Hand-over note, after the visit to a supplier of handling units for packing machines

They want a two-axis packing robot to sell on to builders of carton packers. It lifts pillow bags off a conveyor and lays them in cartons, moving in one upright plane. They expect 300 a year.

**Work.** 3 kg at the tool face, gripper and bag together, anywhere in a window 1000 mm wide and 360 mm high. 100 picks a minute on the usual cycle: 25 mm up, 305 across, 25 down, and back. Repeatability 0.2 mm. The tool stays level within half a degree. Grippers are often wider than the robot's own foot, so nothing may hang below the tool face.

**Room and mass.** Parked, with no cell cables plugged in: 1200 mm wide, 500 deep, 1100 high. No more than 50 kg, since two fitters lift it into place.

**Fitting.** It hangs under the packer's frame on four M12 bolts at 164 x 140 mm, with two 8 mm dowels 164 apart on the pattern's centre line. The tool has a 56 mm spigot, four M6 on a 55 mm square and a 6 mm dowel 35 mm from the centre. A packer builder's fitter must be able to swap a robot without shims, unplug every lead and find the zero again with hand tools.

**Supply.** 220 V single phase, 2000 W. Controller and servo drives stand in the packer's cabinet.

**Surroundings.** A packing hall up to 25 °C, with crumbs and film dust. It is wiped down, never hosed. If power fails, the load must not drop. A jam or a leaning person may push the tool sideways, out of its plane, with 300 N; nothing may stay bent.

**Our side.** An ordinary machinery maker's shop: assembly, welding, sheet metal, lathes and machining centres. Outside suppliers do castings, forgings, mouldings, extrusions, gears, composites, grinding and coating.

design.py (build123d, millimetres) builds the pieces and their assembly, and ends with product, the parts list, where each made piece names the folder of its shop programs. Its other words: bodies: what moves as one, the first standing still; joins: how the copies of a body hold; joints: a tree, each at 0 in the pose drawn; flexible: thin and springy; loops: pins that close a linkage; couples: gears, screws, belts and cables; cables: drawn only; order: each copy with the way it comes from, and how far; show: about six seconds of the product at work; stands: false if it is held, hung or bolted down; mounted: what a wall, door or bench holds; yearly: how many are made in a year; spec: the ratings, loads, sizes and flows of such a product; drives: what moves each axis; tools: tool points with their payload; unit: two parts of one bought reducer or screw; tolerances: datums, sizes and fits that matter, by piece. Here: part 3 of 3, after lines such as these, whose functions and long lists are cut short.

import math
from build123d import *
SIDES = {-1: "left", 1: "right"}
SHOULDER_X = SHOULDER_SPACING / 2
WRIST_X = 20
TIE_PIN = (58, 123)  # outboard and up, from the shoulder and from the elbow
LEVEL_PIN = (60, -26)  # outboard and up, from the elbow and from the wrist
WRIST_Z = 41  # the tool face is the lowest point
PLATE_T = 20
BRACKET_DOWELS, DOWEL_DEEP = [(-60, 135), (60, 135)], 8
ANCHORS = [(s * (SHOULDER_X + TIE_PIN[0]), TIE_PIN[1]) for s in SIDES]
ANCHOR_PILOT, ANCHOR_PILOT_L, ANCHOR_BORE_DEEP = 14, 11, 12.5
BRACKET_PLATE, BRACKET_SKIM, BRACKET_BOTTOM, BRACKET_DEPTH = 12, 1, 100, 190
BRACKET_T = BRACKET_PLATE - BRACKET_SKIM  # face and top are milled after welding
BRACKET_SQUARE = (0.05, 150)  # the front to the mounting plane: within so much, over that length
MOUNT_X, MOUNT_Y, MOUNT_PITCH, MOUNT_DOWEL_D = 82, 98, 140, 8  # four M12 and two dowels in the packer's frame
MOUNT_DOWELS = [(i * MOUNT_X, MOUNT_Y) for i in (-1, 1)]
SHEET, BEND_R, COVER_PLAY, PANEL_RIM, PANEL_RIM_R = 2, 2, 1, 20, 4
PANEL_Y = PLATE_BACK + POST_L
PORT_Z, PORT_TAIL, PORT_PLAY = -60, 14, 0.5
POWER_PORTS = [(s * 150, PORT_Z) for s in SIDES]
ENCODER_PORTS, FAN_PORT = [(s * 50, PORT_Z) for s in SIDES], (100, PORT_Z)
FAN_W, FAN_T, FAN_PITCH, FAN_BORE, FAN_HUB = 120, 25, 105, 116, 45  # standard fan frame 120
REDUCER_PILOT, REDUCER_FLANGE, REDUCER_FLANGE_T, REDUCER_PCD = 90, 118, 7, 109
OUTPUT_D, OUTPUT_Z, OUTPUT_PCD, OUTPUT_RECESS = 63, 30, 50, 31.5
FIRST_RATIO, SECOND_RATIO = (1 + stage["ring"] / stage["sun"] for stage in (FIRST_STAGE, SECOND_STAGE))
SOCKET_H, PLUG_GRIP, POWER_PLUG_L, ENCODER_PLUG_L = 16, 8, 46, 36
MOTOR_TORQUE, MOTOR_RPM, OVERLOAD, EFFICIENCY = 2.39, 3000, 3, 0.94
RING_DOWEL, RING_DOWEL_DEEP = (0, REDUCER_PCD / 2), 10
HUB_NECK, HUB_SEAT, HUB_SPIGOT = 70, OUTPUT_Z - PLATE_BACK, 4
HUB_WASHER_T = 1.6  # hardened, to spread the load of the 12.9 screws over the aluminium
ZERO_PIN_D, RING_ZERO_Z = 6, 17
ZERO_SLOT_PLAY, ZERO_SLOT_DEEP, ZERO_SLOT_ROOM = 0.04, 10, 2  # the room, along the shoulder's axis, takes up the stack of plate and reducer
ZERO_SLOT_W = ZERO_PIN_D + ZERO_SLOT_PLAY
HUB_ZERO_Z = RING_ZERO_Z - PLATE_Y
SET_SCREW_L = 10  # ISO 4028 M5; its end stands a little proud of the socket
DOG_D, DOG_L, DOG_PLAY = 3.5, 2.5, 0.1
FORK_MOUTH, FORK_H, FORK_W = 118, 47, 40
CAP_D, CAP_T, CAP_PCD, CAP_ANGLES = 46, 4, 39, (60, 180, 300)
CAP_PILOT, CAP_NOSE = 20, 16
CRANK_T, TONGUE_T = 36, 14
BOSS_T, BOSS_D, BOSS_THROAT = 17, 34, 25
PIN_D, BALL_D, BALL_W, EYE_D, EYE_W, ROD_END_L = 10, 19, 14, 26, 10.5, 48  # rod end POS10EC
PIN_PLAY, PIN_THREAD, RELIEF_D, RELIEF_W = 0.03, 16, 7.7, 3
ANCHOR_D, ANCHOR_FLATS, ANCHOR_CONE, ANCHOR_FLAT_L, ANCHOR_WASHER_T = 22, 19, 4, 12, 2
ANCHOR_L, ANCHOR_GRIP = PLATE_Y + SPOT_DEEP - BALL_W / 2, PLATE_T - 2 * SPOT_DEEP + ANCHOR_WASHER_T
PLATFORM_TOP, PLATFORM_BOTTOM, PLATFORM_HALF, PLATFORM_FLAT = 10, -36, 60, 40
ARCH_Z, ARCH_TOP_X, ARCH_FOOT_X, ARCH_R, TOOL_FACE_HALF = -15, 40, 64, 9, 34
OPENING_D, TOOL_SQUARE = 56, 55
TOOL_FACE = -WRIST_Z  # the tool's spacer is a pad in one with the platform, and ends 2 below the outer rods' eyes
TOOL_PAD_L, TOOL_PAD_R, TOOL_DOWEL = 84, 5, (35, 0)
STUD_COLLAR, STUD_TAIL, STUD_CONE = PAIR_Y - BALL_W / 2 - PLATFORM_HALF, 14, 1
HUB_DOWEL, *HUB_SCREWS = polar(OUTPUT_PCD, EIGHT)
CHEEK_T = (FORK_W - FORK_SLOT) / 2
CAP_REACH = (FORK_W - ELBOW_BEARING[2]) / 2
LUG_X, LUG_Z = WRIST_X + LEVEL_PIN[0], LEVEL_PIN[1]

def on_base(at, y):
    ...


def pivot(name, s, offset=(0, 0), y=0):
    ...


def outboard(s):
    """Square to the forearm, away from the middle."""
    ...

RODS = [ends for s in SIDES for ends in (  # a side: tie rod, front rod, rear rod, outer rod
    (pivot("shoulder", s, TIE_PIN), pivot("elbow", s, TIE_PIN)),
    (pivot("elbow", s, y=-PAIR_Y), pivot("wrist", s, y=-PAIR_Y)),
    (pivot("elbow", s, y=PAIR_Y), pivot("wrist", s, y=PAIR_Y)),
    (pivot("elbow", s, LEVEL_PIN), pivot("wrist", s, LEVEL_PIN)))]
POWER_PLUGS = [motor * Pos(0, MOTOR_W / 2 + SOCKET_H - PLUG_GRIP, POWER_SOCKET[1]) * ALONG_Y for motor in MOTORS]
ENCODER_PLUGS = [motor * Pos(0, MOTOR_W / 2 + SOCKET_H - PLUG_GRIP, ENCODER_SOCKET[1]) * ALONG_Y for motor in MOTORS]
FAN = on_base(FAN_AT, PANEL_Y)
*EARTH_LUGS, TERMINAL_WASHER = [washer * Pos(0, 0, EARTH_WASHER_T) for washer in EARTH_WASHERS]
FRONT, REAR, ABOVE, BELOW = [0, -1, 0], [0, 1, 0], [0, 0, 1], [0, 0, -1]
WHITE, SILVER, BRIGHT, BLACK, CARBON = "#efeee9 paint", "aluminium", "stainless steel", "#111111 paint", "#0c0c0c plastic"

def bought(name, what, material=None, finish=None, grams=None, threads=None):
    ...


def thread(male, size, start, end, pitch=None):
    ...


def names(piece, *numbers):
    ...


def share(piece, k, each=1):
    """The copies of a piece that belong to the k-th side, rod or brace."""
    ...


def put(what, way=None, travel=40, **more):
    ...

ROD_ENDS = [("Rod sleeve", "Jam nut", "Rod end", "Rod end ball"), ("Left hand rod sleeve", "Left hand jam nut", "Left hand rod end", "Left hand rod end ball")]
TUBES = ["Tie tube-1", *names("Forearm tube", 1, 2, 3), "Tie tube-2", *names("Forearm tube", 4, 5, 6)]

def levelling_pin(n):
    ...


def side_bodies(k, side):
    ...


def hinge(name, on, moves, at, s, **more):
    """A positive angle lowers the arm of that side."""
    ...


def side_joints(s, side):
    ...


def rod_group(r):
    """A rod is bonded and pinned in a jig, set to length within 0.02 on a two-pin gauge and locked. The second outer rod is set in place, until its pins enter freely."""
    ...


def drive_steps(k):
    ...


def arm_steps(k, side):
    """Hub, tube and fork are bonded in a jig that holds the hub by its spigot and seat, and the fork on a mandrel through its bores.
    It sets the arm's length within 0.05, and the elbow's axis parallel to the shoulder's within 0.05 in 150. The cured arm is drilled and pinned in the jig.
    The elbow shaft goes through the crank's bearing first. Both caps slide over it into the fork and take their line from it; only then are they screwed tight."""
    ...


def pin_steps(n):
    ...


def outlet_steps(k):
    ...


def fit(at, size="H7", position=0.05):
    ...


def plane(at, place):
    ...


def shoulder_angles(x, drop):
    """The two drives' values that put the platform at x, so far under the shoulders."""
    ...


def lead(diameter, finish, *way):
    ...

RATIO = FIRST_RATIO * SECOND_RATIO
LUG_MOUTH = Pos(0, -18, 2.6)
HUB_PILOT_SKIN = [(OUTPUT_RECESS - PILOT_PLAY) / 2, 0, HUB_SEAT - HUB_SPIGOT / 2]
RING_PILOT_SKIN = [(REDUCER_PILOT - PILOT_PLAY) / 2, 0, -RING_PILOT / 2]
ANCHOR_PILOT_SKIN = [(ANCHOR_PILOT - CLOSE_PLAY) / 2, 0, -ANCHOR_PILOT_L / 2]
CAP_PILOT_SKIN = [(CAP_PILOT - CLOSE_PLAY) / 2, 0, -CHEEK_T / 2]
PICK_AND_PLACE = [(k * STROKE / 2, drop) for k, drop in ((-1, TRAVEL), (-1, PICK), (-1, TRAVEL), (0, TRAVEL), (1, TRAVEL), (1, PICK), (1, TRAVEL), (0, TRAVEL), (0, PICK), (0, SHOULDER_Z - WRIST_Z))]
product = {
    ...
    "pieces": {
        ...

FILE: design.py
        **bought("Collet screw", "ISO4762 M5x16"),
        **bought("Motor screw", "ISO4762 M6x20"),
        **bought("Panel screw", "ISO7380 M8x16", finish=BRIGHT),
        **bought("Hub screw, thread lock", "ISO4762 M6x40 12.9"),
        **bought("Hub washer", f"hardened washer 6.4 x 12 x {HUB_WASHER_T}, ISO 898-3 380 HV", "steel", "blackened steel", 1),
        **bought("Hub cap screw, thread lock", "ISO10642 M3x10", finish="blackened steel"),
        **bought("Socket set screw, thread lock", f"dog point set screw ISO 4028 M5x{SET_SCREW_L}", "steel", "blackened steel", 1, [thread(True, 5, (0, 0, 0), (0, 0, DOG_L - SET_SCREW_L))]),
        **bought("Bearing cap screw, thread lock", "ISO4762 M3x10"),
        **bought("Brace screw, thread lock", "ISO4762 M4x12", finish=BRIGHT),
    },
    "bodies": {
        "base": ["Front plate-1"],
        **side_bodies(0, "left"),
        **side_bodies(1, "right"),
        "platform": ["Platform-1", *share("Platform stud", 0, 4), *names("Left hand rod end ball", 2, 3, 4, 6, 7, 8), *names("Pivot nut", 4, 5, 9, 10), *levelling_pin(3), *levelling_pin(6)],
    },
    "joins": [
        ["Bracket face-1", "Bracket top-1", "weld"],  # MAG fillet welds, before the coat
        *[[rib, plate, "weld"] for rib in names("Bracket rib", 1, 2) for plate in ("Bracket face-1", "Bracket top-1")],
        *[[dowel, "Front plate-1", "press"] for dowel in names("Bracket dowel", 1, 2) + names("Ring dowel", 1, 2)],
        ["Upper cover-1", "Lower cover-1", "weld"],  # TIG butt seams, dressed flush before the coat
        ["Cover gasket-1", "Front plate-1", "glue"],
        ["Cover gasket-1", "Bracket face-1", "glue"],
        ["Panel gasket-1", "Connector panel-1", "glue"],
        ["Earth stud-1", "Lower cover-1", "press"],
        *[[copy, "Connector panel-1", "press"] for copy in names("Earth stud", 2, 3, 4, 5, 6) + share("Power receptacle nut", 0, 8)],
        *[[f"{a}-{n}", f"{b}-{n}", how] for n in (1, 2) for a, b, how in (
            ("Input pinion", "Motor rotor", "clamp"), ("Access plug", "Motor adapter", "press"), ("Hub dowel", "Shoulder hub", "press"), ("Arm tube", "Shoulder hub", "glue"), ("Arm tube", "Elbow fork", "glue"))],
        *[[f"{a}-{n}", f"Bell crank-{n}", how] for n in (1, 2) for a, how in (("Elbow bearing outer ring", "press"), ("Elbow circlip", "snap"))],
        *[[tube, f"{sleeve}-{r + 1}", "glue"] for r, tube in enumerate(TUBES) for sleeve, *_ in ROD_ENDS],
        *[[pin, f"{sleeve}-{r + 1}", "press"] for r in range(len(RODS)) for pin, (sleeve, *_) in zip(share("Sleeve pin", r, 2), ROD_ENDS)],
        *[[half, TUBES[4 * k + r], "clamp"] for k in (0, 1) for r in (1, 2) for half in share("Outer brace", k, 2)],
    ],
    # The controller also keeps the two arms within 95 degrees of each other, which covers the whole window
    "joints": [*side_joints(-1, "left"), *side_joints(1, "right"), hinge("wrist", "left forearm", "platform", pivot("wrist", -1), -1)],
    "loops": [
        {"between": ["right forearm", "platform"], "at": list(pivot("wrist", 1)), "axis": REAR},
        *[{"between": [f"{side} tie rod", f"{side} crank"], "at": list(pivot("elbow", s, TIE_PIN)), "axis": REAR} for s, side in SIDES.items()],
        *[{"between": [f"{side} outer rod", "platform"], "at": list(pivot("wrist", s, LEVEL_PIN)), "axis": REAR} for s, side in SIDES.items()],
    ],
    "couples": [couple for n, side in enumerate(SIDES.values(), 1) for couple in (
        {"follows": f"{side} first carrier", "drive": f"{side} shoulder", "ratio": SECOND_RATIO, "between": [f"First carrier-{n}", f"Output carrier-{n}"], "unit": True},
        {"follows": f"{side} rotor", "drive": f"{side} first carrier", "ratio": FIRST_RATIO, "between": [f"Input pinion-{n}", f"First carrier-{n}"], "unit": True})],
    "drives": [{"joint": f"{side} shoulder", "by": [f"Motor stator-{n}", f"Motor rotor-{n}"], "rated": int(MOTOR_TORQUE * RATIO * EFFICIENCY), "peak": int(OVERLOAD * MOTOR_TORQUE * RATIO * EFFICIENCY),
                "speed": int(6 * MOTOR_RPM / RATIO), "brake": True} for n, side in enumerate(SIDES.values(), 1)],
    "tools": [{"on": "Platform-1", "at": [0, 0, WRIST_Z + TOOL_FACE], "payload_kg": 3}],
    # The cabinet (220 V, 10 A breaker) holds the PLC, a 24 V supply with a 1 s buffer, a safety relay with delayed contacts, and for each shoulder
    # a 750 W servo drive with safe torque off, a braking resistor and a dynamic brake
    # Motor rail: drive output, 3 x 220 V, 4.8 A rated, 14.4 A peak; power receptacle, orange lead (4 x 1.5 mm2), power plug, stator.
    # Brake rail: the drive's brake output, 24 V, 0.5 A; the 2 x 0.5 mm2 pair of the same lead, brake.
    # Encoder rail: the drive's feedback input, 5 V, 0.2 A, with a 3.6 V back-up pair, a data pair and the thermal protector's pair; encoder receptacle, green lead, encoder plug.
    # Fan rail: the 24 V supply, fused at 1 A, 0.25 A, with the tacho to a PLC input; fan receptacle, black lead (3 x 0.34 mm2), fan.
    # Earth: the power leads' fourth core reaches each motor frame. Yellow 2.5 mm2 leads run from each power receptacle's earth contact, from the front plate
    # and from the cover to the panel, each to a stud of its own. The outside stud takes a second protective conductor from the cabinet.
    # Stop button and guard switches: stop category 1. The relay's instant contacts make both drives ramp to rest at peak torque, in 0.1 s and within 1 degree
    # of the window; after 0.3 s its delayed contacts cut both drives and let the holding brakes close.
    # Mains failure: the same ramp. The drives run on the energy that braking returns to them, and the buffer holds up PLC, relay and brakes.
    # Drive fault: the dynamic brake shorts the windings (about 80 N m at the shoulder) and the holding brake closes (112 N m); the arm overruns by 6 degrees at most.
    # The tool's hose and leads come with the tool; they are tied along the arm and clipped to the platform's upper M6 holes
    # Each lead has some 150 mm of slack, so that the panel comes off far enough for a hand to reach the plugs.
    "cables": [
        *[lead(9, "orange rubber", (plug * Pos(0, 0, POWER_PLUG_L), ABOVE), (on_base((s * 128, 135), 262), [s * 0.8, -0.6, 0]), (on_base((s * 160, 80), 232), BELOW), (on_base((s * 160, -15), 250), [0, 0.6, -0.8]),
               (on_base(port, PANEL_Y + SHEET - PORT_TAIL), REAR)) for s, plug, port in zip(SIDES, POWER_PLUGS, POWER_PORTS)],
        *[lead(6, "green rubber", (plug * Pos(0, 0, ENCODER_PLUG_L), ABOVE), (on_base((s * 68, 118), 320), [-s * 0.8, -0.6, 0]), (on_base((s * 35, 70), 295), BELOW), (on_base((s * 35, -10), 295), BELOW),
               (on_base(port, PANEL_Y + SHEET - PORT_TAIL), REAR)) for s, plug, port in zip(SIDES, ENCODER_PLUGS, ENCODER_PORTS)],
        lead(4, "black rubber", (FAN * Pos(40, -FAN_W / 2, FAN_T - 4), BELOW), (on_base((45, -42), 345), FRONT), (on_base((75, -78), 325), [1, 0, 0]), (on_base(FAN_PORT, PANEL_Y + SHEET - PORT_TAIL), REAR)),
        lead(3.5, "yellow rubber", (EARTH_LUGS[0] * LUG_MOUTH, BELOW), (on_base((0, -50), 160), REAR), (on_base((0, 60), 240), REAR), (on_base((-14, -38), 335), REAR), (on_base((-14, -32), 368), REAR), (EARTH_LUGS[3] * LUG_MOUTH, BELOW)),
        lead(3.5, "yellow rubber", (EARTH_LUGS[2] * LUG_MOUTH, BELOW), (on_base((14, -98), 362), FRONT), (on_base((14, -60), 320), FRONT), (on_base((0, -55), 250), FRONT), (on_base((0, -78), 225), BELOW), (EARTH_LUGS[1] * LUG_MOUTH, REAR)),
        *[lead(3.5, "yellow rubber", (on_base((x, z + 7), PANEL_Y + SHEET - PORT_TAIL), FRONT), (on_base((x, z + 27), 353), ABOVE), (lug * LUG_MOUTH, ABOVE)) for (x, z), lug in zip(POWER_PORTS, EARTH_LUGS[4:])],
    ],
    # Torques: anchor nuts 30 N m; pivot nuts and platform studs 15; pin nuts 10; hub screws 17; ring screws 8; plate screws 20; earth nuts 3; brace screws 1.2; set, filter and receptacle screws 0.6.
    # Bracket, reducer flanges and cover posts close metal to metal; anaerobic flange sealant fills only their roughness, so that no joint passes the gaskets by.
    # Hub seat and output flange are degreased and go together dry.
    "order": [
        put(["Bracket face-1"]), put(["Bracket top-1"], REAR), put(names("Bracket rib", 1, 2), REAR),
        {"group": "plate", "steps": [put(["Front plate-1"]), put(names("Bracket dowel", 1, 2), REAR, 12), put(names("Ring dowel", 1, 2), FRONT, 12)]},
        put(["@plate"], FRONT), put(share("Plate screw, thread lock", 0, 4), FRONT),
        put(["Cover gasket-1"], REAR, 310), put(["Earth washer-1"], REAR, 10), put(["Earth lug-1"], REAR, 10), put(["Earth screw-1"], REAR, 15),
        *drive_steps(0), *drive_steps(1),
        put(names("Anchor post", 1, 2), FRONT, 45), put(names("Anchor washer", 1, 2), REAR, 25), put(names("Anchor nut", 1, 2), REAR, 25),
        put(share("Cover post", 0, 4), REAR, 10), put(share("Plate screw, thread lock", 1, 4), FRONT),
        {"group": "cover", "steps": [put(["Lower cover-1"]), put(["Upper cover-1"], ABOVE), put(["Earth stud-1"], BELOW, 20),
                                     put(["Earth washer-2"], ABOVE, 20), put(["Earth lug-2"], ABOVE, 20), put(["Earth nut-1"], ABOVE, 20), *outlet_steps(0), *outlet_steps(1)]},
        put(["@cover"], REAR, 320),
        put(names("Power plug", 1, 2) + names("Encoder plug", 1, 2), ABOVE, 15),

        {"group": "panel", "steps": [
            put(["Connector panel-1"]), put(names("Earth stud", 2, 3, 4, 5), REAR, 20), put(["Earth stud-6"], FRONT, 20), put(share("Power receptacle nut", 0, 8), FRONT, 10), put(["Panel gasket-1"], FRONT, 25),
            put(names("Power receptacle", 1, 2) + names("Encoder receptacle", 1, 2), REAR, 20), put(share("Power receptacle screw, thread lock", 0, 8), REAR, 25), put(names("Encoder receptacle nut", 1, 2), FRONT, 20),
            put(["Fan receptacle-1"], REAR, 20), put(["Fan receptacle nut-1"], FRONT, 20),
            put(["Air filter-3"], REAR, 10), put(share("Fan screw", 0, 4), REAR, 55), put(["Fan-1"], FRONT, 45), put(share("Filter nut", 2, 4), FRONT, 20),
            put(names("Earth washer", 3, 4, 5, 6), FRONT, 20), put(names("Earth lug", 3, 4, 5, 6), FRONT, 20), put(names("Earth nut", 2, 3, 4, 5), FRONT, 20),
            put(["Earth washer-7"], REAR, 20), put(["Earth terminal washer-1"], REAR, 20), put(["Earth nut-6"], REAR, 20)]},
        put(["@panel"], REAR), put(share("Panel screw", 0, 4), REAR, 20),
        *arm_steps(0, "left"), *arm_steps(1, "right"),
        *[rod_group(r) for r in range(len(RODS))],
        *[step for k, s in enumerate(SIDES) for step in (
            put([f"@rod {4 * k + 1}"], FRONT, 40, turn={"at": list(pivot("shoulder", s, TIE_PIN)), "axis": [0, -s, 0], "angle": 8}), put([f"Pivot nut-{5 * k + 1}"], FRONT, 20), *pin_steps(3 * k + 1),
            put([f"@rod {4 * k + 3}"], REAR), put([f"Pivot nut-{5 * k + 3}"], REAR, 20))],
        {"group": "platform", "steps": [put(["Platform-1"]), put(names("Platform stud", 1, 3), FRONT, 20), put(names("Platform stud", 2, 4), REAR, 20)]},
        put(["@platform"], FRONT), put(names("Pivot nut", 5, 10), REAR, 20),
        put(["@rod 2"], FRONT), put(["@rod 6"], FRONT), put(names("Pivot nut", 2, 4, 7, 9), FRONT, 20),
        *[step for k, s in enumerate(SIDES) for step in (
            put(share("Inner brace", k, 2), [-v for v in outboard(s)], 15), put(share("Outer brace", k, 2), outboard(s), 15), put(share("Brace screw, thread lock", k, 4), outboard(s), 20),
            put([f"@rod {4 * k + 4}"], outboard(s)), *pin_steps(3 * k + 2), *pin_steps(3 * k + 3))],
    ],
    "show": [{"move": shoulder_angles(x, drop), "seconds": 0.6} for x, drop in PICK_AND_PLACE],
    # Both levelling chains fix the platform's tilt, so every pivot of the four parallelograms is held to its place.
    "tolerances": {
        "Front plate": {"general": "ISO 2768-mK", "datums": [[0, 0, -PLATE_T], [-SHOULDER_X, 0, -PLATE_T / 2], [SHOULDER_X, 0, -PLATE_T / 2]], "features": [
            *[fit((s * SHOULDER_X, 0, -PLATE_T / 2)) for s in SIDES], *[fit((*at, -ANCHOR_PILOT_L / 2)) for at in ANCHORS],
            *[fit((*at, DOWEL_DEEP / 2 - PLATE_T), position=0.03) for at in BRACKET_DOWELS], *[fit((s * SHOULDER_X, RING_DOWEL[1], -DOWEL_DEEP / 2)) for s in SIDES]]},
        "Bracket face": {"general": "ISO 2768-mK", "datums": [[0, BRACKET_BOTTOM + 10, BRACKET_T], *[[*at, BRACKET_T / 2] for at in BRACKET_DOWELS]], "features": [
            *[fit((*at, BRACKET_T / 2), position=0.03) for at in BRACKET_DOWELS],
            {**plane((0, BRACKET_BOTTOM + BRACKET_SQUARE[1], BRACKET_T), BRACKET_SQUARE[0] / 2), "square": {"to": "datum A of Bracket top", "within": BRACKET_SQUARE[0], "over": BRACKET_SQUARE[1]}}]},
        "Bracket top": {"general": "ISO 2768-mK", "datums": [[0, MOUNT_Y, BRACKET_T], *[[*at, BRACKET_T / 2] for at in MOUNT_DOWELS]], "features": [fit((*at, BRACKET_T / 2)) for at in MOUNT_DOWELS]},
        "Anchor post": {"general": "ISO 2768-mK", "datums": [[ANCHOR_D / 2 - 1, 0, 0], ANCHOR_PILOT_SKIN], "features": [
            fit(ANCHOR_PILOT_SKIN, "h7", 0.03), fit(((PIN_D - PIN_PLAY) / 2, 0, ANCHOR_L + BALL_W / 2), "h7", 0.03)]},
        "Shoulder ring": {"general": "ISO 2768-mK", "datums": [[REDUCER_PCD / 2, 0, 0], RING_PILOT_SKIN, [*RING_DOWEL, DOWEL_DEEP / 2]], "features": [
            fit(RING_PILOT_SKIN, "h7", 0.03), fit((*RING_DOWEL, DOWEL_DEEP / 2)), fit((0, -REDUCER_PCD / 2, RING_ZERO_Z))]},
        "Shoulder hub": {"general": "ISO 2768-mK", "datums": [[OUTPUT_PCD / 2, 0, HUB_SEAT], HUB_PILOT_SKIN, [*HUB_DOWEL, HUB_SEAT + DOWEL_DEEP / 2]], "features": [
            fit(HUB_PILOT_SKIN, "h7", 0.03), fit((*HUB_DOWEL, HUB_SEAT + DOWEL_DEEP / 2), position=0.02),
            *[plane((i * ZERO_SLOT_W / 2, k * (HUB_NECK - ZERO_SLOT_DEEP / 2) / 2, HUB_ZERO_Z), ZERO_SLOT_PLAY / 2) for i in (-1, 1) for k in (-1, 1)]]},
        "Elbow fork": {"general": "ISO 2768-mK", "datums": [[CAP_PCD / 2, 0, FORK_W / 2], [0, 0, (FORK_W - CHEEK_T) / 2]], "features": [
            *[fit((0, 0, i * (FORK_W - CHEEK_T) / 2), position=0.02) for i in (-1, 1)], plane((CAP_PCD / 2, 0, -FORK_W / 2), 0.04)]},
        "Bearing cap": {"general": "ISO 2768-mK", "datums": [[CAP_PCD / 2, 0, 0], CAP_PILOT_SKIN], "features": [
            fit(CAP_PILOT_SKIN, "h7", 0.02), fit((0, 0, -CHEEK_T / 2), position=0.02), plane((CAP_NOSE / 2 - 1, 0, -CAP_REACH), 0.02)]},
        "Bell crank": {"general": "ISO 2768-mK", "datums": [[BOSS_D / 2 - 1, 0, BOSS_T / 2], [0, 0, 0], [*TIE_PIN, 3 - CRANK_T / 2]], "features": [
            {"at": [0, 0, 0], "size": [-0.01, 0.01], "ra": 0.8}, *[fit((*at, k * (CRANK_T / 2 - 3))) for at in (TIE_PIN, LEVEL_PIN) for k in (-1, 1)]]},
        "Platform": {"general": "ISO 2768-mK", "datums": [[0, TOOL_FACE_HALF - 3, TOOL_FACE], [0, 0, PLATFORM_BOTTOM], [*TOOL_DOWEL, TOOL_FACE + DOWEL_DEEP / 2]], "features": [
            fit((0, 0, PLATFORM_BOTTOM)), fit((*TOOL_DOWEL, TOOL_FACE + DOWEL_DEEP / 2)), *[fit((i * LUG_X, k * (CRANK_T / 2 - 3), LUG_Z)) for i in (-1, 1) for k in (-1, 1)],
            *[{"at": [i * WRIST_X, k * (PLATFORM_HALF - STUD_TAIL / 2), 0], "position": 0.05} for i in (-1, 1) for k in (-1, 1)]]},
    },
    "stands": False,
    "mounted": ["Bracket top-1"],
    "spec": {"grams": 42000, "size": [1200, 500, 1100], "volts": 220, "watts": 2000, "mates": [["Platform-1", f"holes {TOOL_SQUARE}"]]},
}
